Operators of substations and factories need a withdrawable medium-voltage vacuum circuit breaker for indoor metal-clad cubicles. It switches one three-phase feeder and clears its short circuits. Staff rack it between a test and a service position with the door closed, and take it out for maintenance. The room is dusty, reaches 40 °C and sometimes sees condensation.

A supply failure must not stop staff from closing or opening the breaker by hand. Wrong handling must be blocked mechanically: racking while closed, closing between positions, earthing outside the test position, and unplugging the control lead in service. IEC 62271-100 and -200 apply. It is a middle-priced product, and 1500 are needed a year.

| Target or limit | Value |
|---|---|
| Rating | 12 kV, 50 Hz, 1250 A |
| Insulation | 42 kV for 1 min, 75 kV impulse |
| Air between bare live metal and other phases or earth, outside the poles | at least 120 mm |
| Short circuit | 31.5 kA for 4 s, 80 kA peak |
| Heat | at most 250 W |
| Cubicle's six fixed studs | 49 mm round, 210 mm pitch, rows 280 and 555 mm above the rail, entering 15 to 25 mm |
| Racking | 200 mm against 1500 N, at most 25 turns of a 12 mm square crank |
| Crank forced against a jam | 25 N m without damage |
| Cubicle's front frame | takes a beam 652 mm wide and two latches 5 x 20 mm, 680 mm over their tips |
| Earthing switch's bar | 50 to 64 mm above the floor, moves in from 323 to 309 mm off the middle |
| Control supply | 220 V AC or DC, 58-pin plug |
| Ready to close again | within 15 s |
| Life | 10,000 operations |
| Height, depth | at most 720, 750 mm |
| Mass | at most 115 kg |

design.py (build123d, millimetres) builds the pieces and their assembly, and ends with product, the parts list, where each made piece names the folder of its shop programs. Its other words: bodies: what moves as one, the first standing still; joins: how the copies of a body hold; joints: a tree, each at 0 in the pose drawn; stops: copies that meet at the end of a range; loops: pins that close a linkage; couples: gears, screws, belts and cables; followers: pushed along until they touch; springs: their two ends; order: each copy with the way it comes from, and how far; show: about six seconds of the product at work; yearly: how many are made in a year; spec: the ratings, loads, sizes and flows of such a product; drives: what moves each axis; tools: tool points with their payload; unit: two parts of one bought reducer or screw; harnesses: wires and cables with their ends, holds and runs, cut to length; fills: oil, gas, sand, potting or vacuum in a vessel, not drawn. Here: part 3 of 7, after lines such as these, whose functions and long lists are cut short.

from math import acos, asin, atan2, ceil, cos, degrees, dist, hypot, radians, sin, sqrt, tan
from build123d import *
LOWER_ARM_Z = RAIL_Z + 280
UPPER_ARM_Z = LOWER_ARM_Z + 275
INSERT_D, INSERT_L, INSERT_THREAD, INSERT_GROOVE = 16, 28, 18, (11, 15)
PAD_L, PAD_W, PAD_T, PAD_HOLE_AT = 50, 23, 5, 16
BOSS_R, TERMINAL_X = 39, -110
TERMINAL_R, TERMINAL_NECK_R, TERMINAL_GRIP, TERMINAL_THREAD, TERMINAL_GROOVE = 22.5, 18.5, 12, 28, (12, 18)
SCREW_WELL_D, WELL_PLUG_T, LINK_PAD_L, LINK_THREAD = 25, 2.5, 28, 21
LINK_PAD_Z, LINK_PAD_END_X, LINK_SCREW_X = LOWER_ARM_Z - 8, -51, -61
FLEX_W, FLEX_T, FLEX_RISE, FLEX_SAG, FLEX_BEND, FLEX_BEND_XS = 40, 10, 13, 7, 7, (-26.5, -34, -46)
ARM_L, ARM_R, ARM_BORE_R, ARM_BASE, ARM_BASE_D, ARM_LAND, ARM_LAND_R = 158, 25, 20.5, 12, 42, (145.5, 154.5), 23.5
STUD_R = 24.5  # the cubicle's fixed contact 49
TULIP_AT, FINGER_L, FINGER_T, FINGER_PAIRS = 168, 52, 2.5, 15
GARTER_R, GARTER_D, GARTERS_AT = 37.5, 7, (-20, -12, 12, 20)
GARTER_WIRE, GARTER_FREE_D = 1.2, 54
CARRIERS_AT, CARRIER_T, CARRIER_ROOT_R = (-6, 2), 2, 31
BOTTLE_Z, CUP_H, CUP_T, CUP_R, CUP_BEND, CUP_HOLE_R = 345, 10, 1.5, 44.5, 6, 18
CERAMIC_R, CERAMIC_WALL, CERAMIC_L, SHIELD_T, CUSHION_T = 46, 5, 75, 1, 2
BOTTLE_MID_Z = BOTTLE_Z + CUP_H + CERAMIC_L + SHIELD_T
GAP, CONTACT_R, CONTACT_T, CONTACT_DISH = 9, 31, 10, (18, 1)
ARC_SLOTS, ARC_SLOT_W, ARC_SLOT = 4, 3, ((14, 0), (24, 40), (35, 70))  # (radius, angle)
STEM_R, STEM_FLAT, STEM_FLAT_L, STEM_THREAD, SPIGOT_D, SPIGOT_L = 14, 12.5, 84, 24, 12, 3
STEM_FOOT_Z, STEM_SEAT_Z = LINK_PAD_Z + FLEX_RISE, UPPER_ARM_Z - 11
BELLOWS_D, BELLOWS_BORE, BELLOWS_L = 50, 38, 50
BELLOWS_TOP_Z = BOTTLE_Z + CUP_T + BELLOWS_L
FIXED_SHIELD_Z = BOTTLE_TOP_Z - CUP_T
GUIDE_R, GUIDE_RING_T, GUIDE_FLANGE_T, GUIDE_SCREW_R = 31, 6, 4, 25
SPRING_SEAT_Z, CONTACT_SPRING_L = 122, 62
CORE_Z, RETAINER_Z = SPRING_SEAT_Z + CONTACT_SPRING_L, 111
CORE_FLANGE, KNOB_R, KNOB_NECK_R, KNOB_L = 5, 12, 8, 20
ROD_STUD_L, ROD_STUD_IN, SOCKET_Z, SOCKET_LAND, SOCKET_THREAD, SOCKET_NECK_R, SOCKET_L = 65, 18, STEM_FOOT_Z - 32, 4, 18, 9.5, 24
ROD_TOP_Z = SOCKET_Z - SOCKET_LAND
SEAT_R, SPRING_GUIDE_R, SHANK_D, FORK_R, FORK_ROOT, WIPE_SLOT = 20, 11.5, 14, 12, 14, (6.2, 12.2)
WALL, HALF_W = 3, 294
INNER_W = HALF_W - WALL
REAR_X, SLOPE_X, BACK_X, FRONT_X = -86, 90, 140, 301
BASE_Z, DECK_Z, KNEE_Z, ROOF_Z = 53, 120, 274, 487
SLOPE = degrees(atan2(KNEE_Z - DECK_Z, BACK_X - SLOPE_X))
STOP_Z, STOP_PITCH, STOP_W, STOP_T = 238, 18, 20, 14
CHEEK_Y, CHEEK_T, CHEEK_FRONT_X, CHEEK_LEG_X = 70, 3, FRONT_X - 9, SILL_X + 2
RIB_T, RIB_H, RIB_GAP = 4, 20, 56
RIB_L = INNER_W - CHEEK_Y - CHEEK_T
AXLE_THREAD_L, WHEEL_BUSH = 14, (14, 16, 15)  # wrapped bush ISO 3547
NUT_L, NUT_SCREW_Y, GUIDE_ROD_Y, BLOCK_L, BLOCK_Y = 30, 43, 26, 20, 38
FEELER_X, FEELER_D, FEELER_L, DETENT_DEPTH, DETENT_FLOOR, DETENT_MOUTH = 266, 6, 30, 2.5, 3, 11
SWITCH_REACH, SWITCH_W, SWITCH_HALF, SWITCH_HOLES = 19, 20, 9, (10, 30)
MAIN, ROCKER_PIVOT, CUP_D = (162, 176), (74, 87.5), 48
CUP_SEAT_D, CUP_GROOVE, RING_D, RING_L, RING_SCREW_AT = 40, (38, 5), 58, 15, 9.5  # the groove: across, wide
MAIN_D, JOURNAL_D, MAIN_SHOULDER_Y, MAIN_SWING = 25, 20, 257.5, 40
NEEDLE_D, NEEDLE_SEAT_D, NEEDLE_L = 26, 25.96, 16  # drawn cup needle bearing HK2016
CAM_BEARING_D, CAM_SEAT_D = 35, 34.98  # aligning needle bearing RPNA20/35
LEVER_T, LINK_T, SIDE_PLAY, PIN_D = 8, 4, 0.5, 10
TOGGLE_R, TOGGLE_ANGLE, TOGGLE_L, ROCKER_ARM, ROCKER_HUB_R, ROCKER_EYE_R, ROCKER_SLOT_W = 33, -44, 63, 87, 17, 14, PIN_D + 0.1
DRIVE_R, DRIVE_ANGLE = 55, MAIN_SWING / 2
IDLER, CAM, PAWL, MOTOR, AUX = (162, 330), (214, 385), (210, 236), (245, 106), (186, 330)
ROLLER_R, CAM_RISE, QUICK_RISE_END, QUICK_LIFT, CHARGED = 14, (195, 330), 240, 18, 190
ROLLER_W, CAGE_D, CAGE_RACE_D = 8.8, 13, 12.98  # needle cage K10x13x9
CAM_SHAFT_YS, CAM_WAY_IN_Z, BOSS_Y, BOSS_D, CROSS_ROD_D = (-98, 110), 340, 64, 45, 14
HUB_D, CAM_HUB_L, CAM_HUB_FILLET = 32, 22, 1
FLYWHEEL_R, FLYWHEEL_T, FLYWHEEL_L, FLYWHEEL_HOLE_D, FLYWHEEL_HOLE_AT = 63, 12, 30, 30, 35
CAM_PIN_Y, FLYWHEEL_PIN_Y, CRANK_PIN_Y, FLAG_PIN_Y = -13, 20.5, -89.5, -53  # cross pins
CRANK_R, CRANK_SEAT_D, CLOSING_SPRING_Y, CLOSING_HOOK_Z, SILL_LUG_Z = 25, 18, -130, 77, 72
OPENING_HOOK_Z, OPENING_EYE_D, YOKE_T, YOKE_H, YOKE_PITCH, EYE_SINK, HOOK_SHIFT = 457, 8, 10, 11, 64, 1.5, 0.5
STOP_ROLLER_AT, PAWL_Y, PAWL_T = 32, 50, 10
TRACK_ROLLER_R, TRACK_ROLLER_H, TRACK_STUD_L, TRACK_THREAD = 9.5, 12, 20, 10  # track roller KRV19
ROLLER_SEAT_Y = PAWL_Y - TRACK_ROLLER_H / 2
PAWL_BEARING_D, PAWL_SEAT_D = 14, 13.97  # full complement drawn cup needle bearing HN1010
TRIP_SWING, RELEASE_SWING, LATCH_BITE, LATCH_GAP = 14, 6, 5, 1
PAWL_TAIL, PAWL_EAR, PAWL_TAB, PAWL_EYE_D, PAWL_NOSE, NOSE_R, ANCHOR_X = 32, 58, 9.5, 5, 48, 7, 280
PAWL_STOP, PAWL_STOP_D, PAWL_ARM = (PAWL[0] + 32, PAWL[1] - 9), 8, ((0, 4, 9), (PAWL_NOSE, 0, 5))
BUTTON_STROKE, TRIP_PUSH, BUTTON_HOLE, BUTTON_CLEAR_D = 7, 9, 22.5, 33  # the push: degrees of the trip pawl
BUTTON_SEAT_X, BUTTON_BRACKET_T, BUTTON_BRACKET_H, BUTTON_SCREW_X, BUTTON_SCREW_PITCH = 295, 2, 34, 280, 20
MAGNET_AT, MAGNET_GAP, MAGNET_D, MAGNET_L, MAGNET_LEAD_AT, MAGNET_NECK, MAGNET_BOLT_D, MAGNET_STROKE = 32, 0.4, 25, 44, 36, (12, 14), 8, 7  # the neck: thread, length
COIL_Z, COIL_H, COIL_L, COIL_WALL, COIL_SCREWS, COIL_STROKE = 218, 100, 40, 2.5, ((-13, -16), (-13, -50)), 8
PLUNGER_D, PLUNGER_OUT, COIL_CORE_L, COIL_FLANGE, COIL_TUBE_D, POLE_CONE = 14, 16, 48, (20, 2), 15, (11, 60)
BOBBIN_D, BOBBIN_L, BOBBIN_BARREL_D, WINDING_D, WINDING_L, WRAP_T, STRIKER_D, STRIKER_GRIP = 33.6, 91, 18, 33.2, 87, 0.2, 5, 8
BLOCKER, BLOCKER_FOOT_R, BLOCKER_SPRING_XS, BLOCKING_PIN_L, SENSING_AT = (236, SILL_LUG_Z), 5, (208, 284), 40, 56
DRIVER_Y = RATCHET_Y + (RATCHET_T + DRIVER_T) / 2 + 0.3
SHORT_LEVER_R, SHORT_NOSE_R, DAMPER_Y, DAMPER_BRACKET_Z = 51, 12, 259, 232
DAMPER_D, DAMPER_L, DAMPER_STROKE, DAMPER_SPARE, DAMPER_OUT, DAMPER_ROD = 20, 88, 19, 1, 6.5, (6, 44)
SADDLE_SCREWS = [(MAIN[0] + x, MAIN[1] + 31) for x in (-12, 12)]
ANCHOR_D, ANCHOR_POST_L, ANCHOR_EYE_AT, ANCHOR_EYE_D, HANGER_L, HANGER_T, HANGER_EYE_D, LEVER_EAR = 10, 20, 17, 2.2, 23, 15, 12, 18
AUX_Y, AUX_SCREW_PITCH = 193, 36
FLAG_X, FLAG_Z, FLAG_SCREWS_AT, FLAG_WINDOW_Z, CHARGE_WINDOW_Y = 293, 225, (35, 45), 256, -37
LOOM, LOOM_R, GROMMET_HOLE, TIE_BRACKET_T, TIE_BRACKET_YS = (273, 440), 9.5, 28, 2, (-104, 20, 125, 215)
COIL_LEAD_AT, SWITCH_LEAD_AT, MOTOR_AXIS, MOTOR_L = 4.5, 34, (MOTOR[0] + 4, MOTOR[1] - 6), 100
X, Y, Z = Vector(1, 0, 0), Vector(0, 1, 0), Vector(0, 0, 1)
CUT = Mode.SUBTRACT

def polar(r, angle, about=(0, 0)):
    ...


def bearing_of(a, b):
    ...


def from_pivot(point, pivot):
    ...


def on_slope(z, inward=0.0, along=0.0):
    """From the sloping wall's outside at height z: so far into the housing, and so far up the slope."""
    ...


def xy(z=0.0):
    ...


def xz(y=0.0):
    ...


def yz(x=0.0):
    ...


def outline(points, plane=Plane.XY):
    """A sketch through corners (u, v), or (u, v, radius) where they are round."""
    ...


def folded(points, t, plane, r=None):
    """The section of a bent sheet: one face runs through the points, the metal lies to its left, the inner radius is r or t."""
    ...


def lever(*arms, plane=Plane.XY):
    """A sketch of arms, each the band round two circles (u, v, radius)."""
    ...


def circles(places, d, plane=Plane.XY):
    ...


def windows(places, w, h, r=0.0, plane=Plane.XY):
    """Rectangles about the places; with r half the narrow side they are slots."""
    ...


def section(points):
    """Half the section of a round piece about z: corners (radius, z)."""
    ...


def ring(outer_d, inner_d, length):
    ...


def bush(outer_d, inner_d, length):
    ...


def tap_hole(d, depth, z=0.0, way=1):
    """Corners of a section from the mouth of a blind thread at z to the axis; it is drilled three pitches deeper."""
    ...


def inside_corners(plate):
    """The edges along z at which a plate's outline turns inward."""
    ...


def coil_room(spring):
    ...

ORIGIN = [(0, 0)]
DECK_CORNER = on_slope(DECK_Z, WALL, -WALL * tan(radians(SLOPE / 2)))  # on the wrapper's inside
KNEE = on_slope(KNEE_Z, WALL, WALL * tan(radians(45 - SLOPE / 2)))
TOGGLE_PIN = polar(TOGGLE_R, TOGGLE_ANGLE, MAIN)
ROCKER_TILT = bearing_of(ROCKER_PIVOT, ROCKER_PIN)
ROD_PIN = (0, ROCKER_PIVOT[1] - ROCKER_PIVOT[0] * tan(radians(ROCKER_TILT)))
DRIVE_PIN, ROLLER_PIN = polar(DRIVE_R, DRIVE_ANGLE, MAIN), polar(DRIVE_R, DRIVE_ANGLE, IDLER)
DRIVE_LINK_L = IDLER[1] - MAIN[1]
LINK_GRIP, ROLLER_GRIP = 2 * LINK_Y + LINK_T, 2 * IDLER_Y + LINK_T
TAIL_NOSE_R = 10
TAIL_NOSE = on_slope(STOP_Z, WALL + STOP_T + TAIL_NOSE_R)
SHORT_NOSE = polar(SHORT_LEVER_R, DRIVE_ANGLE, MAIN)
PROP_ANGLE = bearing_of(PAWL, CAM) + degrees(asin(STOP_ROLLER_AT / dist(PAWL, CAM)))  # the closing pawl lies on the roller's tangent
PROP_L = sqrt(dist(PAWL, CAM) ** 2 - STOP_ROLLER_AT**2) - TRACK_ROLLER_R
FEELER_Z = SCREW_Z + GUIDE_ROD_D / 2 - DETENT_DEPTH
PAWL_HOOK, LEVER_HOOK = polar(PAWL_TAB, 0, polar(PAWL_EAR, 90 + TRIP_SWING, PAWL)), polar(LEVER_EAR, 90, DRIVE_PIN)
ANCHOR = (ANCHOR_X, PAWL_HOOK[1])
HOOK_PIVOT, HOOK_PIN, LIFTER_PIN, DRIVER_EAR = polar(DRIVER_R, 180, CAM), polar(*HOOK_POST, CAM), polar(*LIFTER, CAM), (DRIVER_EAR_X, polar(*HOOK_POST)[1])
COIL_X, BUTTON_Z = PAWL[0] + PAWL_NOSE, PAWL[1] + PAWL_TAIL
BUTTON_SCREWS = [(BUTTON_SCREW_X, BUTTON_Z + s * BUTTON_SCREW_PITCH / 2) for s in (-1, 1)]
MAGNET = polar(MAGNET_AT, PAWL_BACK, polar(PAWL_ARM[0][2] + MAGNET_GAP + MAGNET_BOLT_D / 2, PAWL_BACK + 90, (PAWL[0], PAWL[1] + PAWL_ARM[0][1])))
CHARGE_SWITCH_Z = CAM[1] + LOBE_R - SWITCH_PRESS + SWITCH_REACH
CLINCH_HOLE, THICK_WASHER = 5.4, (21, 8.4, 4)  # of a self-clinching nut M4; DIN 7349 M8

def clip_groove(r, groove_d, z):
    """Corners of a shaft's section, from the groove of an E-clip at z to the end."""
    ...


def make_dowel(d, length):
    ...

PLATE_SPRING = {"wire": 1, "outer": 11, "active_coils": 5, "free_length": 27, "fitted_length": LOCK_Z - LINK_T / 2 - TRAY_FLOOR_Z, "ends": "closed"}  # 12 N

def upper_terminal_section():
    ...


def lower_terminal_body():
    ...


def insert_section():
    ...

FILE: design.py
def make_finger():
    """x is the radius in the tulip, y runs toward the stud; at rest the mouth is 1 under the stud's size (tulip 49). The seats stand 0.2 into their garter springs."""
    end, back, waist, seat, root = FINGER_L / 2, GARTER_R + 0.5, CARRIER_ROOT_R - 3, GARTER_R - GARTER_D / 2 + 0.2, CARRIER_ROOT_R + 0.8
    inner, outer = GARTERS_AT[2:]
    saddle = [(back, inner - 3.8, 1.25), (seat, inner - 2.7, GARTER_D / 2), (seat, inner + 1.8, GARTER_D / 2), (seat + 2.6, (inner + outer) / 2, 1.25),
              (seat, outer - 1.8, GARTER_D / 2), (seat, outer + 2.7, GARTER_D / 2), (back, outer + 3.7, 1.25), (back, end, 1.25)]
    notches = [p for y in CARRIERS_AT[::-1] for p in ((waist, y + CARRIER_T + 0.1, 1.25), (root, y + CARRIER_T + 0.1, 1), (root, y - 0.1, 1), (waist, y - 0.1, 1.25))]
    with BuildPart() as part:
        extrude(outline([*[(r, -y, bend) for r, y, bend in saddle[::-1]], *saddle, (STUD_R + 4, end, 2), (STUD_R - 0.5, end - 7, 4), (STUD_R - 0.5, end - 17, 3), *notches,
                         (waist, 15 - end, 2), (ARM_LAND_R, 10 - end, 4), (ARM_LAND_R, 6 - end, 4), (STUD_R + 4, -end, 2)]), FINGER_T, dir=Z)
    return part.part


def make_finger_carrier():
    """Two of them keep the pairs of fingers apart and in line."""
    with BuildPart() as part:
        with BuildSketch() as sketch:
            Circle(GARTER_R)
            with PolarLocations(CARRIER_ROOT_R + 5, FINGER_PAIRS):
                RectangleRounded(10, 2 * FINGER_T + 0.3, 0.5, mode=CUT)
            fillet([v for v in sketch.vertices() if hypot(v.X, v.Y) > GARTER_R - 0.1], 1)
            Circle(STUD_R + 2.5, mode=CUT)
        extrude(amount=CARRIER_T)
    return part.part


def make_garter_spring():
    """141 close-wound coils, hooked into a ring of 54 and drawn stretched onto the fingers. On the stud it pulls 57 N; the two at each end press each finger with 24 N."""
    with BuildPart() as part:
        with BuildSketch(Plane.XZ):
            with Locations((GARTER_R, 0)):
                Circle(GARTER_D / 2)
                Circle(GARTER_D / 2 - GARTER_WIRE, mode=CUT)
        revolve(revolution_arc=359)
    return part.part


# ================================================================ Inside a pole


def make_foot_insert():
    """Knurled between its mouth and the groove."""
    with BuildPart() as part:
        revolve(section(insert_section()))
        revolve(section([(0, 0)] + tap_hole(10, INSERT_THREAD)), mode=CUT)
    return part.part


def make_pole_pad():
    """Under each pole bolt; it clamps the deck flat on the foot, and carries a short circuit's pull to the deck's bend."""
    with BuildPart() as part:
        extrude(windows([(PAD_L / 2 - PAD_HOLE_AT, 0)], PAD_L, PAD_W, 3), PAD_T, dir=Z)
        Hole(5.5)
    return part.part


def make_upper_terminal():
    """Along z from the arm's face, y up."""
    seat = STEM_SEAT_Z - UPPER_ARM_Z
    over_stem = [(0, -TERMINAL_X)]
    with BuildPart() as part:
        revolve(section(upper_terminal_section()))
        revolve(section([(0, 0)] + tap_hole(16, TERMINAL_THREAD)), mode=CUT)
        extrude(circles(over_stem, 2 * STEM_R + 0.2, xz(seat)), 10, dir=-Y, mode=CUT)
        extrude(circles(over_stem, 11, xz(seat)), 40, dir=Y, mode=CUT)
        extrude(circles(over_stem, SCREW_WELL_D, xz(seat + TERMINAL_GRIP)), 20, dir=Y, mode=CUT)
    return part.part


def make_well_plug():
    """Keeps the resin out of the terminal screw's well."""
    with BuildPart() as part:
        extrude(circles(ORIGIN, SCREW_WELL_D + 0.06), WELL_PLUG_T, dir=Z)
        chamfer(part.edges().sort_by(Axis.Z)[0], 0.3)
    return part.part


def make_lower_terminal():
    """Along z from the arm's face, y up; the link is bolted under its flat."""
    body = lower_terminal_body()
    with BuildPart() as part:
        add(body)
        revolve(section([(0, 0)] + tap_hole(16, TERMINAL_THREAD)), mode=CUT)
        hole = revolve(section([(0, 0)] + tap_hole(10, LINK_THREAD)), mode=Mode.PRIVATE)
        with Locations(at(0, LINK_PAD_Z - LOWER_ARM_Z, LINK_SCREW_X - TERMINAL_X, Y)):
            add(hole, mode=CUT)
    return part.part


def make_flexible_link():
    """Two hundred copper foils of 0.05, welded solid at both ends; the sag gives the length that the stroke needs. The stem's foot is the origin."""
    start, end = STEM_R + 2, LINK_SCREW_X - 10.5
    line = [(start, 0), *zip(FLEX_BEND_XS, (0, -FLEX_RISE - FLEX_SAG, -FLEX_RISE)), (end, -FLEX_RISE)]
    with BuildPart() as part:
        extrude(folded(line, FLEX_T, xz(), FLEX_BEND), FLEX_W / 2, both=True)
        fillet(part.edges().filter_by(Axis.Z).group_by(Axis.X)[0], 10)  # clears the pole's round bay
        Hole(6.5)
        with Locations((LINK_SCREW_X, 0)):
            Hole(5.5)
    return part.part


def make_ceramic():
    with BuildPart() as part:
        extrude(circles(ORIGIN, 2 * CERAMIC_R), CERAMIC_L, dir=Z)
        Hole(CERAMIC_R - CERAMIC_WALL)
        chamfer(part.edges().filter_by(GeomType.CIRCLE), 0.3)
    return part.part


def make_cushion():
    return ring(2 * (CERAMIC_R + CUSHION_T), 2 * CERAMIC_R, 2 * (CERAMIC_L + SHIELD_T))


# Drawn shells: one face's line from the pierced hole to the rim, the thickness and the inner radius
END_CUP = ([(CUP_HOLE_R, 0), (CUP_R, 0), (CUP_R, CUP_H)], CUP_T, CUP_BEND - CUP_T)
ARC_SHIELD = ([(CONTACT_R + 1.5, 31), (CONTACT_R + 6, 31), (CONTACT_R + 6, 0), (CERAMIC_R, 0)], SHIELD_T, 3)
END_SHIELD = ([(STEM_R + 0.05, 0), (29, 0), (29, 18)], SHIELD_T, 3)


def drawn_shell(line, t, r):
    with BuildPart() as part:
        revolve(folded(line, t, Plane.XZ, r))
    return part.part


def make_end_cup():
    return drawn_shell(*END_CUP)


def make_arc_shield():
    """Two stand flange to flange between the ceramics; their far ends turn in, away from the field."""
    return drawn_shell(*ARC_SHIELD)


def make_end_shield():
    """Covers the bellows, and closes the fixed end."""
    return drawn_shell(*END_SHIELD)


def make_bellows():
    return ring(BELLOWS_D, BELLOWS_BORE, BELLOWS_L)


def make_getter():
    return ring(48, 38, 1)


def contact_section():
    dish_d, dish = CONTACT_DISH
    return [(0, dish), (dish_d / 2, dish), (dish_d / 2, 0), (CONTACT_R, 0, 3), (CONTACT_R, CONTACT_T, 1), (SPIGOT_D / 2, CONTACT_T), (SPIGOT_D / 2, CONTACT_T - SPIGOT_L), (0, CONTACT_T - SPIGOT_L)]


def arc_slots():
    with BuildSketch() as sketch:
        with BuildLine(mode=Mode.PRIVATE):
            spiral = ThreePointArc(*(polar(*p) for p in ARC_SLOT))
        with PolarLocations(0, ARC_SLOTS):
            SlotArc(spiral, ARC_SLOT_W)
        with PolarLocations(CONTACT_R, ARC_SLOTS, start_angle=58):
            Circle(3.5)  # blunts the petals' tips
    return sketch.sketch


def make_contact():
    """The moving one; its face is on z = 0. Spiral slots bend the current, so that its field drives the arc round the rim."""
    with BuildPart() as part:
        revolve(section(contact_section()))
        extrude(arc_slots(), CONTACT_T, dir=Z, mode=CUT)
    return part.part


def make_fixed_contact():
    """Of the other hand: face to face, the petals lie over each other, and the current goes out along one and back along the other."""
    moving = make_contact()
    with BuildPart() as part:
        mirror(moving, Plane.XZ)
    return part.part


def spigot(z, way):
    """Corners of a stem's section, from the axis to the shoulder at z on which its contact is brazed."""
    r, end = SPIGOT_D / 2 - 0.05, z + way * (SPIGOT_L - 0.1)
    return [(0, end), (r - 0.5, end), (r, end - way * 0.5), (r, z)]


FIXED_STEM_Z = BOTTLE_MID_Z + GAP / 2 + CONTACT_T
STEM_SHOULDER, MOVING_STEM_L = BELLOWS_TOP_Z + SHIELD_T - STEM_FOOT_Z, BOTTLE_MID_Z - GAP / 2 - CONTACT_T - STEM_FOOT_Z


def make_fixed_stem():
    """Up from the contact's back; its collar centres it in the end cup, and the end shield, brazed across both, seals them."""
    shield, top = FIXED_SHIELD_Z - FIXED_STEM_Z, STEM_SEAT_Z - FIXED_STEM_Z
    with BuildPart() as part:
        revolve(section(spigot(0, -1) + [(STEM_R, 0), (STEM_R, shield), (CUP_HOLE_R - 0.05, shield), (CUP_HOLE_R - 0.05, shield + CUP_T), (STEM_R, shield + CUP_T), (STEM_R, top)]
                        + tap_hole(10, STEM_THREAD, top, -1)))
    return part.part


def make_moving_stem():
    """Up from its foot; the flat runs in the guide bush and keeps the bellows from twisting."""
    with BuildPart() as part:
        revolve(section(spigot(MOVING_STEM_L, 1) + [(STEM_R + 3, MOVING_STEM_L), (STEM_R + 3, STEM_SHOULDER), (STEM_R, STEM_SHOULDER), (STEM_R, 0.5), (STEM_R - 0.5, 0)] + tap_hole(12, STEM_THREAD)))
        extrude(windows([(STEM_FLAT + 2, 0)], 4, 20), STEM_FLAT_L, dir=Z, mode=CUT)
    return part.part


def make_guide_ring():
    with BuildPart() as part:
        add(ring(2 * GUIDE_R, 2 * CUP_HOLE_R, GUIDE_RING_T))
        with PolarLocations(GUIDE_SCREW_R, 3):
            Hole(2)
    return part.part


def make_guide_bush():
    """A round groove at the tube's root lets the flange seat on the guide ring."""
    length, r, floor = 30, CUP_HOLE_R - 0.12, GUIDE_FLANGE_T - 1.2
    root = [(r + 2.6, GUIDE_FLANGE_T), (r + 2.3, floor, 1), (r, floor, 1)]
    with BuildPart() as part:
        revolve(section([(0, 0), (GUIDE_R, 0), (GUIDE_R - 0.05, GUIDE_FLANGE_T), *root, (CUP_HOLE_R - 0.6, length, 0.5), (0, length)]))
        with BuildSketch():
            Circle(STEM_R + 0.12)
            with Locations((STEM_FLAT + 2.12, 0)):
                Rectangle(4, 20, mode=CUT)
        extrude(amount=length, taper=-0.6, mode=CUT)
        with PolarLocations(GUIDE_SCREW_R, 3):
            Hole(2.25)
    return part.part


def knob_section(z, way, neck=KNOB_NECK_R, length=KNOB_L):
    """The round, knurled anchor of a steel insert, reaching from z into the rod's epoxy."""
    return [(neck, z), (neck, z + way * length / 4), (KNOB_R, z + way * length / 2), (KNOB_R, z + way * length, length / 4), (0, z + way * length)]


def make_insulating_rod():
    """Ribbed epoxy; its bell hangs over the contact spring. The core's flange is on z = 0."""
    top, bell, trunk, rim = ROD_TOP_Z - CORE_Z, -34, 19, 33
    sheds = [p for z in range(12, 61, 16) for p in ((trunk, z - 3, 2), (rim, z - 1.5, 1.5), (rim, z + 1.5, 1.5), (trunk, z + 3, 2))][1:]
    with BuildPart() as part:
        revolve(section(knob_section(CORE_FLANGE, 1)[::-1] + [(SEAT_R, CORE_FLANGE, 2), (SEAT_R, 0), (SEAT_R + 2, 0, 1), (SEAT_R + 3, bell, 2), (SEAT_R + 8, bell, 2), (SEAT_R + 8, 10, 1.5)]
                        + sheds + [(trunk, top, 3)] + knob_section(top, -1, SOCKET_NECK_R, SOCKET_L)))
    return part.part


def make_rod_socket():
    """The link's nut is tightened first, with a long socket up the empty pole. The rod then goes on the same stud, of class 8.8: half turns set
    gap and wipe, and a lock nut, drawn down on the mouth with a crowfoot beside the rod, preloads the thread with 12 kN. The mouth is z = 0."""
    with BuildPart() as part:
        revolve(section(tap_hole(12, SOCKET_THREAD, 0, -1)[::-1] + [(SOCKET_NECK_R, 0, 1)] + knob_section(-SOCKET_LAND, -1, SOCKET_NECK_R, SOCKET_L)[1:]))
    return part.part


def rod_core_section():
    end, r = RETAINER_Z - CORE_Z - 8, SHANK_D / 2 - 0.05
    return [(0, end), (r - 1, end), (r, end + 1), (r, -6, 1), (SPRING_GUIDE_R, -6, 1), (SPRING_GUIDE_R, 0), (SEAT_R, 0), (SEAT_R, CORE_FLANGE, 2)] + knob_section(CORE_FLANGE, 1)


def make_rod_core():
    """Upper seat of the contact spring; the slot in its shank gives the wipe."""
    wide, long = WIPE_SLOT
    with BuildPart() as part:
        revolve(section(rod_core_section()))
        extrude(windows([(0, RETAINER_Z - CORE_Z - 3 + long / 2)], wide, long, wide / 2, xz()), SHANK_D, both=True, mode=CUT)
    return part.part


SLEEVE_SEAT, SLEEVE_FLOOR = SPRING_SEAT_Z - ROD_PIN[1], RETAINER_Z - ROD_PIN[1] - 13.5


def spring_sleeve_section():
    top = SLEEVE_SEAT + 24
    return [(0, -10), (FORK_R, -10, 1), (FORK_R, SLEEVE_SEAT - 4, 1), (SEAT_R, SLEEVE_SEAT - 4, 1), (SEAT_R, SLEEVE_SEAT), (SPRING_GUIDE_R, SLEEVE_SEAT), (SPRING_GUIDE_R, top, 1),
            (SHANK_D / 2 + 0.5, top), (SHANK_D / 2, top - 0.5), (SHANK_D / 2, SLEEVE_FLOOR), (0, SLEEVE_FLOOR)]


def make_spring_sleeve():
    """Lower seat of the contact spring, forked over the rocker; its pin is the origin."""
    with BuildPart() as part:
        revolve(section(spring_sleeve_section()))
        extrude(windows(ORIGIN, LEVER_T + 2 * SIDE_PLAY, 2 * FORK_ROOT, plane=yz()), SEAT_R, both=True, mode=CUT)
        extrude(windows([(s * (LINK_GRIP / 2 + 3), 0) for s in (-1, 1)], 6, 2 * FORK_R, plane=yz()), SEAT_R, both=True, mode=CUT)
        extrude(circles(ORIGIN, PIN_D, xz()), SEAT_R, both=True, mode=CUT)
        extrude(circles([(0, RETAINER_Z - ROD_PIN[1])], 5.97, xz()), SEAT_R, both=True, mode=CUT)
    return part.part


CONTACT_SPRING = {"wire": 7.5, "outer": 2 * SEAT_R, "active_coils": 4.5, "free_length": 73, "fitted_length": CONTACT_SPRING_L, "ends": "closed"}  # 2300 N, 3070 N closed


def make_contact_spring():
    return coil_room(CONTACT_SPRING)


# ================================================================ Mechanism
# Plates are drawn as seen from -y, about their pivot, with z = 0 in the middle of their thickness.


def loom_notch(width):
    """Open to the front, so that the finished loom is laid in."""
    x, z, r = *LOOM, width / 2
    return outline([(CHEEK_FRONT_X, z + r), (x - r, z + r, r), (x - r, z - r, r), (CHEEK_FRONT_X, z - r)])


def make_cheek():
    """One of the two walls that carry cam shaft, idler, pawls and coils; its leg holds the sill down against closing spring and chain."""
    low, front, top, back, floor = MAIN[1] + 19, CHEEK_FRONT_X, ROOF_Z - WALL, BACK_X + WALL, BASE_Z + WALL
    foot = on_slope(low + WALL * cos(radians(SLOPE)), WALL)
    holes = [(BOSS_D + 0.2, [CAM]), (CROSS_ROD_D, [IDLER]), (PIN_D, [PAWL]), (ANCHOR_D + 0.3, [ANCHOR]), (PAWL_STOP_D + 0.2, [PAWL_STOP, LIFTER_PIN]), (8.4, SADDLE_SCREWS),
             (4.5, [(COIL_X + x, COIL_Z + z) for x, z in COIL_SCREWS] + [(CAM[0], CHARGE_SWITCH_Z + v) for v in SWITCH_HOLES] + BUTTON_SCREWS), (MAGNET_NECK[0] + 1, [MAGNET])]
    with BuildPart() as part:
        extrude(outline([foot, (CHEEK_LEG_X, low, 5), (CHEEK_LEG_X, floor), (front, floor), (front, top), (back + 6, top), (back, top - 6), KNEE]), CHEEK_T / 2, both=True)
        for d, places in holes:
            extrude(circles(places, d), CHEEK_T, both=True, mode=CUT)
        extrude(loom_notch(GROMMET_HOLE), CHEEK_T, both=True, mode=CUT)
        extrude(windows([(front, CAM_WAY_IN_Z)], 34, JOURNAL_D + 3, 10), CHEEK_T, both=True, mode=CUT)  # the cam shaft's end passes here on its way in
        for middle, w, h in (((238, 118), 64, 68), ((215, 190), 30, 44), ((211, 300), 54, 76), ((172, 430), 36, 72)):
            extrude(windows([middle], w, h, 14), CHEEK_T, both=True, mode=CUT)
    return part.part


def make_rocker_lug():
    x, z = ROCKER_PIVOT
    under = DECK_Z - WALL
    with BuildPart() as part:
        extrude(outline([(36, under), (36, under - 8), (x - 14, z - 14, 12), (x + 14, z - 14, 12), on_slope(160, 12), on_slope(160, WALL), (*DECK_CORNER, 2 * WALL)]), LINK_T / 2, both=True)
        with Locations(ROCKER_PIVOT):
            Hole(PIN_D / 2)
    return part.part


def make_pawl_bracket():
    """Reaches from the back wall to the inner end of a pawl's pin."""
    x, z = PAWL
    with BuildPart() as part:
        extrude(outline([on_slope(z - 50, WALL), on_slope(z - 50, WALL + 6), (MAIN[0] - 10, z - 13, 20), (x + 13, z - 13, 12), (x + 13, z + 10, 12),
                         (MAIN[0], z + 44, 20), (BACK_X + WALL + 6, z + 76), (BACK_X + WALL, z + 76), (*KNEE, 2 * WALL)]), LINK_T / 2, both=True)
        extrude(circles([(MAIN[0] + 3, z + 15)], 32), LINK_T, both=True, mode=CUT)
        with Locations(PAWL):
            Hole(PIN_D / 2)
    return part.part


def make_sill_lug():
    """Takes the blocking levers' pin."""
    foot = BASE_Z + WALL - SILL_LUG_Z
    with BuildPart() as part:
        extrude(outline([(-18, foot), (18, foot), (18, foot + 4), (13, -2), (13, 14, 12), (-13, 14, 12), (-13, -2), (-18, foot + 4)]), LEVER_T / 2, both=True)
        Hole(5)
    return part.part


def make_sill_rib():
    """Two stand on the sill, from the cheek to the side plate."""
    with BuildPart() as part:
        extrude(windows(ORIGIN, RIB_T, RIB_L), RIB_H, dir=Z)
    return part.part


def make_closing_spring_lug():
    """Lies under the sill, from rib to rib; the nut of the spring's eye bolt bears on it, and is reached through the tray's floor."""
    with BuildPart() as part:
        extrude(lever(*[((0, 0, 20), (s * RIB_GAP / 2, 0, 9)) for s in (-1, 1)]), LEVER_T / 2, both=True)
        Hole(6.5)
    return part.part

def hook_eye(place, d, t):
    """A hole for a spring's hook, countersunk from both faces so that the wire lies on no edge."""
    for way in (Z, -Z):
        with Locations(at(*place, way.Z * t / 2, way)):
            CounterSinkHole(d / 2, d / 2 + EYE_SINK, counter_sink_angle=90)


def make_opening_spring_lug():
    """A yoke, hooked on while the spring is slack and drawn up by two screws through the roof; the hook goes through the origin."""
    half = [(12, -12, 11), (12, 2, 1.5), (YOKE_PITCH / 2 + 7, 2, 2), (YOKE_PITCH / 2 + 7, 2 + YOKE_H, 2)]
    with BuildPart() as part:
        extrude(outline(half + [(-u, v, r) for u, v, r in half[::-1]]), YOKE_T / 2, both=True)
        hook_eye((0, 0), OPENING_EYE_D, YOKE_T)
        extrude(circles([(s * YOKE_PITCH / 2, 0) for s in (-1, 1)], 6, xz()), 2 + YOKE_H, dir=Y, mode=CUT)
    return part.part


def make_bearing_ring():
    """Both are bored in line after welding."""
    with BuildPart() as part:
        add(bush(RING_D, CUP_SEAT_D, RING_L))
        extrude(circles([(0, RING_SCREW_AT)], 5, yz()), RING_D, dir=X, mode=CUT)
    return part.part


def make_bearing_boss():
    """Both are bored in line in the housing's welded core, before the side plates go on."""
    return bush(BOSS_D, CAM_SEAT_D, NEEDLE_L)


def make_pawl_stop():
    return make_dowel(PAWL_STOP_D, 30)


def make_switch_bracket():
    reach = AUX[0] - BACK_X - WALL
    with BuildPart() as part:
        extrude(outline([(-reach, -28), (16, -28, 6), (16, 28, 6), (-reach, 28)]), WALL / 2, both=True)
        extrude(windows([(13, 0)], 40, 14, 7), WALL, both=True, mode=CUT)
        with GridLocations(0, AUX_SCREW_PITCH, 1, 2):
            Hole(2.25)
    return part.part


def make_damper_bracket():
    """A Z-section; its tall flanges spread the damper's thrust over the side plate."""
    half, free, wall, high = 22.5, -18, INNER_W - DAMPER_Y, 78
    with BuildPart() as part:
        extrude(folded([(-half, high), (-half, 0), (half - WALL, 0), (half - WALL, -high)], WALL, xz(free)), wall - free, dir=Y)
        for s in (-1, 1):
            extrude(outline([(free, s * 20), (wall - 8, s * high), (free, s * high)], yz()), half, both=True, mode=CUT)
        Hole(DAMPER_D / 2 + 0.25)
    return part.part


CLIP_PLAY, PIN_HEAD_R, PIN_HEAD_H = 0.2, 7, 3
PAWL_BRACKET_Y, PAWL_SPACER_Y = PAWL_Y - PAWL_T / 2 - CLIP_PLAY - LINK_T / 2, PAWL_Y + PAWL_T / 2 + CLIP_PLAY
PAWL_GRIP = CHEEK_Y + CHEEK_T - PAWL_BRACKET_Y + LINK_T / 2
PIN_R, RELIEF_R, RELIEF_DEPTH, RELIEF_L = PIN_D / 2 - 0.02, 0.6, 0.2, (0.8, 1.15)


def relieved(corners, *roots):
    """The section with a round undercut at the root of each shoulder, in which the grinding wheel runs out."""
    for r, z in roots:
        k = corners.index((r, z))
        way = 1 if corners[k + 1][0] == r else -1
        undercut = [(r - RELIEF_DEPTH, z, RELIEF_R), (r - RELIEF_DEPTH, z + way * RELIEF_L[0], RELIEF_R), (r, z + way * RELIEF_L[1])]
        corners = corners[:k] + undercut[::way] + corners[k + 1:]
    return corners


def pin_section(grip):
    return [(0, -PIN_HEAD_H), (PIN_HEAD_R, -PIN_HEAD_H, 0.8), (PIN_HEAD_R, 0), (PIN_R, 0)] + clip_groove(PIN_R, 8, grip + CLIP_PLAY)


def headed_pin(grip):
    with BuildPart() as part:
        revolve(section(relieved(pin_section(grip), (PIN_R, 0))))
    return part.part


def make_link_pin():
    return headed_pin(LINK_GRIP)


def make_roller_pin():
    return headed_pin(ROLLER_GRIP)


def make_pawl_pin():
    return headed_pin(PAWL_GRIP)


def make_pawl_spacer():
    return bush(18, PIN_D + 0.2, CHEEK_Y - PAWL_SPACER_Y)


ROD_CLIP_Y, IDLER_HUB_HALF, IDLER_HUB_D = CHEEK_Y + CHEEK_T + CLIP_PLAY, 19, 22


def make_cross_rod():
    """The idler's axle."""
    r = CROSS_ROD_D / 2 - 0.03
    half = clip_groove(r, 12, IDLER_HUB_HALF + CLIP_PLAY)[:4] + clip_groove(r, 12, ROD_CLIP_Y)
    with BuildPart() as part:
        revolve(section(half + [(u, -v) for u, v in half[::-1]]))
    return part.part


def make_spring_rod():
    """Carries the posts of the pawl springs."""
    half = clip_groove(ANCHOR_D / 2, 8, ROD_CLIP_Y)
    with BuildPart() as part:
        revolve(section(half + [(u, -v) for u, v in half[::-1]]))
        extrude(circles([(0, -PAWL_Y), (0, PAWL_Y)], 4, yz()), ANCHOR_D, both=True, mode=CUT)
    return part.part


def make_main_shaft():
    end, r = MAIN_SHOULDER_Y + NEEDLE_L + 1, JOURNAL_D / 2 - 0.02
    half = [(MAIN_D / 2, MAIN_SHOULDER_Y), (r, MAIN_SHOULDER_Y), (r, end - 1), (r - 1, end), (0, end)]
    with BuildPart() as part:
        revolve(section(half + [(u, -v) for u, v in half[::-1]]))
    return part.part


HUB = (0, 0, 19)


def make_pole_lever():
    """Toggle arm, drive arm with an ear for the opening spring, and the tail that lands on the stop block."""
    toggle, drive, ear = (from_pivot(p, MAIN) for p in (TOGGLE_PIN, DRIVE_PIN, LEVER_HOOK))
    with BuildPart() as part:
        extrude(lever((HUB, (*toggle, 11)), (HUB, (*drive, 11)), ((*drive, 11), (*ear, 11)), (HUB, (*from_pivot(TAIL_NOSE, MAIN), TAIL_NOSE_R))), LEVER_T / 2, both=True)
        Hole(MAIN_D / 2 + 0.1)
        with Locations(toggle, drive):
            Hole(PIN_D / 2)
        hook_eye(ear, OPENING_EYE_D, LEVER_T)
    return part.part


def make_short_lever():
    """One carries the roller that the trip pawl holds down, the other the roller under the damper."""
    with BuildPart() as part:
        extrude(lever((HUB, (SHORT_LEVER_R, 0, SHORT_NOSE_R))), LEVER_T / 2, both=True)
        Hole(MAIN_D / 2 + 0.1)
        with Locations((SHORT_LEVER_R, 0)):
            Hole(4)
    return part.part


def make_stop_block():
    with BuildPart() as part:
        extrude(windows(ORIGIN, STOP_W, 2 * STOP_PITCH), STOP_T, dir=Z)
        with GridLocations(0, STOP_PITCH, 1, 2):
            Hole(4)
    return part.part


def make_saddle():
    """Half bearing that takes the toggles' upward thrust in the middle of the main shaft."""
    with BuildPart() as part:
        extrude(windows([(0, 17)], 44, 48, 4), LEVER_T / 2, both=True)
        extrude(windows([(0, -10)], MAIN_D + 0.1, MAIN_D + 20.1, (MAIN_D + 0.1) / 2), LEVER_T, both=True, mode=CUT)
        with Locations([from_pivot(p, MAIN) for p in SADDLE_SCREWS]):
            Hole(4.5)
    return part.part


def make_rocker():
    """The rod's pin runs in a short slot with hardened flanks, so that the rod rises straight."""
    reach = ROCKER_PIVOT[0]
    with BuildPart() as part:
        extrude(lever(((0, 0, ROCKER_HUB_R), (-reach, 0, 11)), ((0, 0, ROCKER_HUB_R), (ROCKER_ARM, 0, ROCKER_EYE_R))), LEVER_T / 2, both=True)
        with Locations((0, 0), (ROCKER_ARM, 0)):
            Hole(PIN_D / 2)
        extrude(windows([(-reach, 0)], ROCKER_SLOT_W + 1.5, ROCKER_SLOT_W, ROCKER_SLOT_W / 2), LEVER_T, both=True, mode=CUT)
    return part.part


def link(length, tapped=()):
    with BuildPart() as part:
        extrude(lever(((0, 0, 10), (length, 0, 10))), LINK_T / 2, both=True)
        with Locations((0, 0), (length, 0)):
            Hole(PIN_D / 2)
        for x in tapped:
            with Locations((x, 0)):
                Hole(2)
    return part.part


def make_toggle_link():
    return link(TOGGLE_L)


def make_drive_link():
    return link(DRIVE_LINK_L, FLAG_SCREWS_AT)


def make_cam_roller():
    """Its ground bore and the hardened pin are the races of a needle cage, which the drive links keep in."""
    return bush(2 * ROLLER_R, CAGE_RACE_D, ROLLER_W)


def make_idler_hub():
    return bush(IDLER_HUB_D, WHEEL_BUSH[1], 2 * IDLER_HUB_HALF)


def make_idler_arm():
    with BuildPart() as part:
        extrude(lever(((0, 0, 16), (DRIVE_R, 0, 10))), LINK_T / 2, both=True)
        Hole(IDLER_HUB_D / 2 + 0.1)
        with Locations((DRIVE_R, 0)):
            Hole(PIN_D / 2)
    return part.part


def cross_hole(z, d, reach=20):
    extrude(circles([(0, z)], d, yz()), reach, both=True, mode=CUT)


def cam_shaft_section():
    (top, foot), r = (-y for y in CAM_SHAFT_YS), JOURNAL_D / 2 - 0.02
    return [(0, foot), (r - 1, foot), (r, foot + 1), (r, top - 1), (r - 1, top), (0, top)]


def make_cam_shaft():
    """z is the product's -y."""
    with BuildPart() as part:
        revolve(section(cam_shaft_section()))
        for y, d in ((CAM_PIN_Y, 6), (FLYWHEEL_PIN_Y, 6), (CRANK_PIN_Y, 6), (FLAG_PIN_Y, 4)):
            cross_hole(-y, d)
        extrude(circles([(0, -DRIVER_Y)], 6, xz()), JOURNAL_D, both=True, mode=CUT)
    return part.part


def cam_lift(turn):
    """The main shaft's angle when the cam has turned so far. Two harmonic rises add up: the quick one closes the gap at 0.8 m/s, the long one presses the springs."""
    def rise(end):
        return (1 - cos(radians(180 * min(max((turn - CAM_RISE[0]) / (end - CAM_RISE[0]), 0), 1)))) / 2

    return QUICK_LIFT * rise(QUICK_RISE_END) + (MAIN_SWING - QUICK_LIFT) * rise(CAM_RISE[1])


def roller_track(turn):
    """Where the roller's middle then lies, seen from the cam."""
    middle = polar(DRIVE_R, DRIVE_ANGLE - cam_lift(turn), IDLER)
    return polar(dist(CAM, middle), bearing_of(CAM, middle) - turn)


def make_cam():
    flank = []
    for turn in range(CAM_RISE[0], CAM_RISE[1] + 1, 3):
        flank.append(polar(ROLLER_R + 0.02, bearing_of(roller_track(turn - 0.01), roller_track(turn + 0.01)) - 90, roller_track(turn)))
    base_r, top_r, drop_x = hypot(*flank[0]), hypot(*flank[-1]), ROLLER_R + 4
    tip, root = (drop_x, -sqrt(top_r**2 - drop_x**2)), (drop_x, -sqrt(base_r**2 - drop_x**2))
    with BuildPart() as part:
        with BuildSketch() as track:
            with BuildLine():
                Spline(*flank)
                RadiusArc(flank[-1], tip, top_r)
                Line(tip, root)
                ThreePointArc(root, (-base_r, 0), flank[0])
            make_face()
            for corner, r in ((root, 11), (tip, 1.5)):
                fillet(track.vertices().sort_by_distance(corner)[0], r)
        extrude(amount=LEVER_T / 2, both=True)
        extrude(circles(ORIGIN, HUB_D), CAM_HUB_L, dir=Z)
        fillet(part.edges().sort_by_distance((HUB_D / 2 + 1, 1, LEVER_T / 2))[0], CAM_HUB_FILLET)
        Hole(JOURNAL_D / 2)
        cross_hole(-CAM_PIN_Y, 6)
    return part.part


STOP_ANGLE = PROP_ANGLE + 90 - CHARGED


def flywheel_section():
    bore, hub, rim = JOURNAL_D / 2, HUB_D / 2, FLYWHEEL_R
    return [(bore, 0), (rim - 1, 0), (rim, 1), (rim, FLYWHEEL_T - 1), (rim - 1, FLYWHEEL_T), (hub, FLYWHEEL_T, 1), (hub, FLYWHEEL_L - 1), (hub - 1, FLYWHEEL_L), (bore, FLYWHEEL_L)]


def make_flywheel():
    """Slows the contacts' closing, and carries the cam through the wipe; its roller lands on the closing pawl just past the spring's dead centre."""
    with BuildPart() as part:
        revolve(section(flywheel_section()))
        with PolarLocations(FLYWHEEL_HOLE_AT, 5, start_angle=STOP_ANGLE + 60, angular_range=300):
            Hole(FLYWHEEL_HOLE_D / 2)
        with Locations(polar(STOP_ROLLER_AT, STOP_ANGLE)):
            Hole(4)
        cross_hole(ROLLER_SEAT_Y - FLYWHEEL_PIN_Y, 6, HUB_D / 2)
    return part.part


CRANK_T = 18


def make_spring_crank():
    with BuildPart() as part:
        extrude(lever(((0, 0, HUB_D / 2 + 2), (0, -CRANK_R, HUB_D / 2))), CRANK_T / 2, both=True)
        Hole(JOURNAL_D / 2)
        with Locations((0, -CRANK_R)):
            Hole(CRANK_SEAT_D / 2)
        cross_hole(0, 6)
        extrude(circles([(-CRANK_R, 0)], 4, yz()), HUB_D, both=True, mode=CUT)
    return part.part


HANGER_AT = CRANK_PIN_Y - CRANK_T / 2 - CLOSING_SPRING_Y - HANGER_T / 2
CRANK_PIN_ROOTS = ((CRANK_SEAT_D / 2 + 0.025, 0), (WHEEL_BUSH[0] / 2 - 0.02, HANGER_AT - CLIP_PLAY))  # where seat and journal meet the collar


def crank_pin_section():
    (seat, journal), collar = CRANK_PIN_ROOTS, CRANK_SEAT_D / 2 + 1.5
    return [(0, -CRANK_T), (seat[0] - 0.3, -CRANK_T), (seat[0], 1 - CRANK_T), seat, (collar, 0), (collar, journal[1]), journal] + clip_groove(journal[0], 12, HANGER_AT + HANGER_T + CLIP_PLAY)


def make_crank_pin():
    """Outward from the crank's face; it is pressed in and pinned."""
    with BuildPart() as part:
        revolve(section(relieved(crank_pin_section(), *CRANK_PIN_ROOTS)))
        cross_hole(-CRANK_T / 2, 4)
    return part.part


def make_spring_hanger():
    """Swings on the crank pin; the closing spring hooks into its eye."""
    with BuildPart() as part:
        extrude(lever(((0, 0, 14), (0, -HANGER_L, 13))), HANGER_T / 2, both=True)
        Hole(WHEEL_BUSH[1] / 2)
        hook_eye((0, -HANGER_L), HANGER_EYE_D, HANGER_T)
    return part.part


def pawl(leg, leg_way, reach, ear_angle):
    """Drawn latched: a nose over the coil, a pad before the button, an ear for the spring, and the leg that props a roller.
    The leg's end is an arc about the pivot, so that the load neither holds nor frees it. leg: corners (along, to the left)."""
    ear = polar(PAWL_EAR, ear_angle)
    eye = polar(PAWL_TAB, ear_angle - 90 - TRIP_SWING, ear)
    with BuildPart() as part:
        extrude(outline([(*polar(aside, leg_way + 90, polar(along, leg_way)), *r) for along, aside, *r in leg]), PAWL_T / 2, both=True)
        Cylinder(reach, PAWL_T, mode=Mode.INTERSECT)
        extrude(lever(PAWL_ARM, ((0, 0, 6), (*ear, 4.5)), ((*ear, 4.5), (*eye, PAWL_EYE_D))), PAWL_T / 2, both=True)
        extrude(circles([(PAWL_NOSE, 0), (0, PAWL_TAIL)], 2 * NOSE_R), PAWL_T / 2, both=True)
        Cylinder(14, PAWL_T)
        fillet(inside_corners(part.part), 1)
        Hole(PAWL_SEAT_D / 2)
        with Locations(eye):
            Hole(PAWL_EYE_D / 2)
    return part.part


TRIP_L = dist(PAWL, polar(SHORT_LEVER_R, DRIVE_ANGLE - MAIN_SWING, MAIN)) - TRACK_ROLLER_R - LATCH_GAP


def make_trip_pawl():
    """Props the main shaft's roller; while the breaker is open its back leans on that roller."""
    back = TRACK_ROLLER_R + 0.02 + polar(dist(PAWL, SHORT_NOSE), bearing_of(PAWL, SHORT_NOSE) - TRIP_SWING)[0]
    return pawl([(0, -9), (28, back, 20), (52, back), (TRIP_L, -LATCH_BITE), (TRIP_L + 1, -LATCH_BITE), (TRIP_L + 1, 8), (0, 12)], -90, TRIP_L, 90)


def make_closing_pawl():
    """Props the charged cam shaft; the pin in its nose reaches over to the blocking lever."""
    body = pawl([(0, -5), (PROP_L - 40, -5), (PROP_L + 1, -LATCH_BITE), (PROP_L + 1, 7), (0, 12)], PROP_ANGLE, PROP_L, 90 + TRIP_SWING)
    with BuildPart() as part:
        add(body)
        with Locations((PAWL_NOSE, 0)):
            Hole(3)
    return part.part


def make_button_bracket():
    """Holds a button (22 mm hole) on the cheek in which its pawl turns; a ring nut on each face sets the rod. The button's axis is z."""
    cheek, free, screw = CHEEK_Y - PAWL_Y, -BUTTON_BRACKET_H / 2, BUTTON_SCREW_X - BUTTON_SEAT_X
    with BuildPart() as part:
        extrude(folded([(cheek, screw - 8), (cheek, 0), (free, 0)], BUTTON_BRACKET_T, xz()), BUTTON_BRACKET_H / 2, both=True)
        fillet(part.edges().filter_by(Axis.Z).group_by(Axis.X)[0] + part.edges().filter_by(Axis.X).group_by(Axis.Z)[0], 4)
        Hole(BUTTON_HOLE / 2)
        extrude(circles([(s * BUTTON_SCREW_PITCH / 2, screw) for s in (-1, 1)], CLINCH_HOLE, yz(cheek)), BUTTON_BRACKET_T, dir=-X, mode=CUT)
    return part.part


BLOCKER_FOOT = from_pivot((FEELER_X, FEELER_Z + FEELER_L + BLOCKER_FOOT_R), BLOCKER)
BLOCKER_SWING = degrees(asin((BLOCKER_FOOT[1] + DETENT_DEPTH) / hypot(*BLOCKER_FOOT))) - bearing_of((0, 0), BLOCKER_FOOT)
BLOCKER_YS, BLOCKER_SEAT_Z = (GUIDE_ROD_Y, GUIDE_ROD_Y - LINK_T - SIDE_PLAY), BASE_Z + WALL + PLATE_SPRING["fitted_length"]
ROCKER_BACK = ROCKER_TILT - degrees(asin((ROCKER_HUB_R - ROCKER_EYE_R) / ROCKER_ARM))
SENSING_EDGE = polar(ROCKER_HUB_R, ROCKER_BACK + 90, polar(SENSING_AT, ROCKER_BACK, ROCKER_PIVOT))


def hook_lever(arms, spring_x, throat):
    """Drawn free; turned to the left, its hook stands over the closing pawl's pin, and its stem throat from the pin's middle. A tang stands in its spring."""
    pin, (tang, seat) = from_pivot((COIL_X, PAWL[1]), BLOCKER), from_pivot((spring_x, BLOCKER_SEAT_Z), BLOCKER)
    way, jaw, out = bearing_of((0, 0), pin) - BLOCKER_SWING, hypot(*pin) + 3.7, tang / abs(tang)
    stem = [(0, -8), (jaw - 10, throat, 20), (jaw, throat, 2), (jaw, -5, 1), (jaw + 10, -3, 3), (jaw + 10, throat + 10, 6), (0, 8)]  # (along, to the right)
    spur = [(-9, 0, 4), (-3, 0), (-3, -5, 2), (3, -5, 2), (3, 0), (8, 0, 1), (8, 8, 4)]
    with BuildPart() as part:
        Cylinder(11, LINK_T)
        for sketch in (*arms, outline([(*polar(aside, way - 90, polar(along, way)), *r) for along, aside, *r in stem]),
                       outline([(0, -4), *[(tang + out * u, seat + v, *r) for u, v, *r in spur], (0, seat + 10)])):
            extrude(sketch, LINK_T / 2, both=True)
        Hole(PIN_D / 2)
    return part.part


def make_blocking_lever():
    """Bars closing between the test and the service position, where the feeler lifts its foot."""
    return hook_lever([lever(((0, 0, 10), (*BLOCKER_FOOT, BLOCKER_FOOT_R - 1.5))), circles([BLOCKER_FOOT], 2 * BLOCKER_FOOT_R)], BLOCKER_SPRING_XS[0], 8)


def make_reclosing_lever():
    """Bars closing while the breaker is closed; the open middle rocker holds it off, by the bent end of its tail."""
    (x, z), high = from_pivot(SENSING_EDGE, BLOCKER), 12
    root = x + 2 * LINK_T
    body = hook_lever([outline([(root, z), (root + 10, z), (6, 24), (9, 40), (root + 10, z + high), (root, z + high)])], BLOCKER_SPRING_XS[1], 5)
    with BuildPart() as part:
        add(body)
        extrude(folded([(root, LINK_T / 2), (x, LINK_T / 2), (x, BLOCKER_YS[1] + LEVER_T / 2)], LINK_T, xz(z)), high, dir=Y)
    return part.part


# A release: the plunger starts with 35 N, and meets the pawl after 3 mm with 52 N (37 N at 65% of the voltage; 29 N trip it). The frame's top is z = 0.
# The bare wire fills 59% of the winding's room. It takes 110 W, or 14 A/mm2, for the 0.1 s until the auxiliary switch cuts it.
COIL_HALF, WINDING_TURNS, WINDING_WIRE, COIL_OHMS = CHEEK_Y - PAWL_Y, 11000, 0.212, 439
COIL_REACH = polar(PAWL_NOSE, RELEASE_SWING, PAWL)[1] - NOSE_R - COIL_STROKE - COIL_Z
PLUNGER_TOP, PLUNGER_SEAT = -COIL_CORE_L - COIL_STROKE, -COIL_H - PLUNGER_OUT
PLUNGER_TIP, STRIKER_SEAT_D = PLUNGER_TOP + 4, 4
PLUNGER_SPRING = {"wire": 0.9, "outer": 17, "active_coils": 4, "free_length": 22, "fitted_length": PLUNGER_OUT, "ends": "closed"}  # 2.4 N, 5.6 N pulled in


def make_coil_frame():
    """A slice of rectangular tube, which closes the flux round the winding; it has holes for the nuts of either cheek."""
    middle = [(0, -COIL_H / 2)]
    with BuildPart() as part:
        extrude(windows(middle, 2 * COIL_HALF, COIL_H, 2 * COIL_WALL, yz()), COIL_L / 2, both=True)
        extrude(windows(middle, 2 * (COIL_HALF - COIL_WALL), COIL_H - 2 * COIL_WALL, COIL_WALL, yz()), COIL_L / 2, both=True, mode=CUT)
        extrude(circles(ORIGIN, PLUNGER_D), COIL_WALL, dir=-Z, mode=CUT)
        extrude(circles(ORIGIN, COIL_TUBE_D + 0.25, xy(-COIL_H)), COIL_WALL, dir=Z, mode=CUT)
        extrude(circles([(s * x, z) for s in (-1, 1) for x, z in COIL_SCREWS], CLINCH_HOLE, xz(COIL_HALF)), COIL_WALL, dir=-Y, mode=CUT)
    return part.part


def make_coil_core():
    """Pressed into the frame, and bonded in the guide tube; the hollow cone makes the pull strong early in the stroke."""
    r, bore, (flange_d, flange_t), (cone_d, cone) = PLUNGER_D / 2 + 0.02, STRIKER_D / 2 + 0.1, COIL_FLANGE, POLE_CONE
    funnel = [(bore, (cone_d - STRIKER_D) / 2 / tan(radians(cone / 2)) - COIL_CORE_L), (cone_d / 2 + 0.1, -COIL_CORE_L)]
    with BuildPart() as part:
        revolve(section(funnel + [(r - 0.4, -COIL_CORE_L), (r - 0.12, 1 - COIL_CORE_L), (r - 0.12, -COIL_WALL - 0.5), (r, -COIL_WALL), (r, 0), (flange_d / 2, 0),
                                  (flange_d / 2, flange_t - 0.5), (flange_d / 2 - 0.5, flange_t), (bore, flange_t)]))
    return part.part


def make_coil_tube():
    return ring(COIL_TUBE_D, PLUNGER_D, COIL_H - COIL_WALL - 0.5)


def bobbin_core(way):
    """Half of the bore, from the middle."""
    with BuildPart(mode=Mode.PRIVATE) as part:
        extrude(circles(ORIGIN, COIL_TUBE_D + 0.2), way * BOBBIN_L / 2, taper=-0.6)
    return part.part


def make_bobbin():
    end, cheek, cores = BOBBIN_L / 2, WINDING_L / 2, [bobbin_core(s) for s in (-1, 1)]
    half = [(BOBBIN_BARREL_D / 2, cheek, 0.5), (BOBBIN_D / 2, cheek + 0.2), (BOBBIN_D / 2, end - 1), (COIL_HALF - 2 * COIL_WALL, end), (0, end)]
    with BuildPart() as part:
        revolve(section(half + [(u, -v, *r) for u, v, *r in half[::-1]]))
        add(cores, mode=CUT)
    return part.part


def make_winding():
    with BuildPart() as part:
        revolve(windows([((WINDING_D + BOBBIN_BARREL_D) / 4, 0)], (WINDING_D - BOBBIN_BARREL_D) / 2, WINDING_L, 0.5, Plane.XZ))
    return part.part


def make_coil_wrap():
    """Insulates the winding from its earthed frame; the leads leave through the notch."""
    with BuildPart() as part:
        Cylinder(WINDING_D / 2 + WRAP_T, WINDING_L)
        Hole(WINDING_D / 2)
        extrude(windows([(0, WINDING_L / 2)], 10, 4 * COIL_LEAD_AT, 2, yz()), WINDING_D, dir=X, mode=CUT)
    return part.part
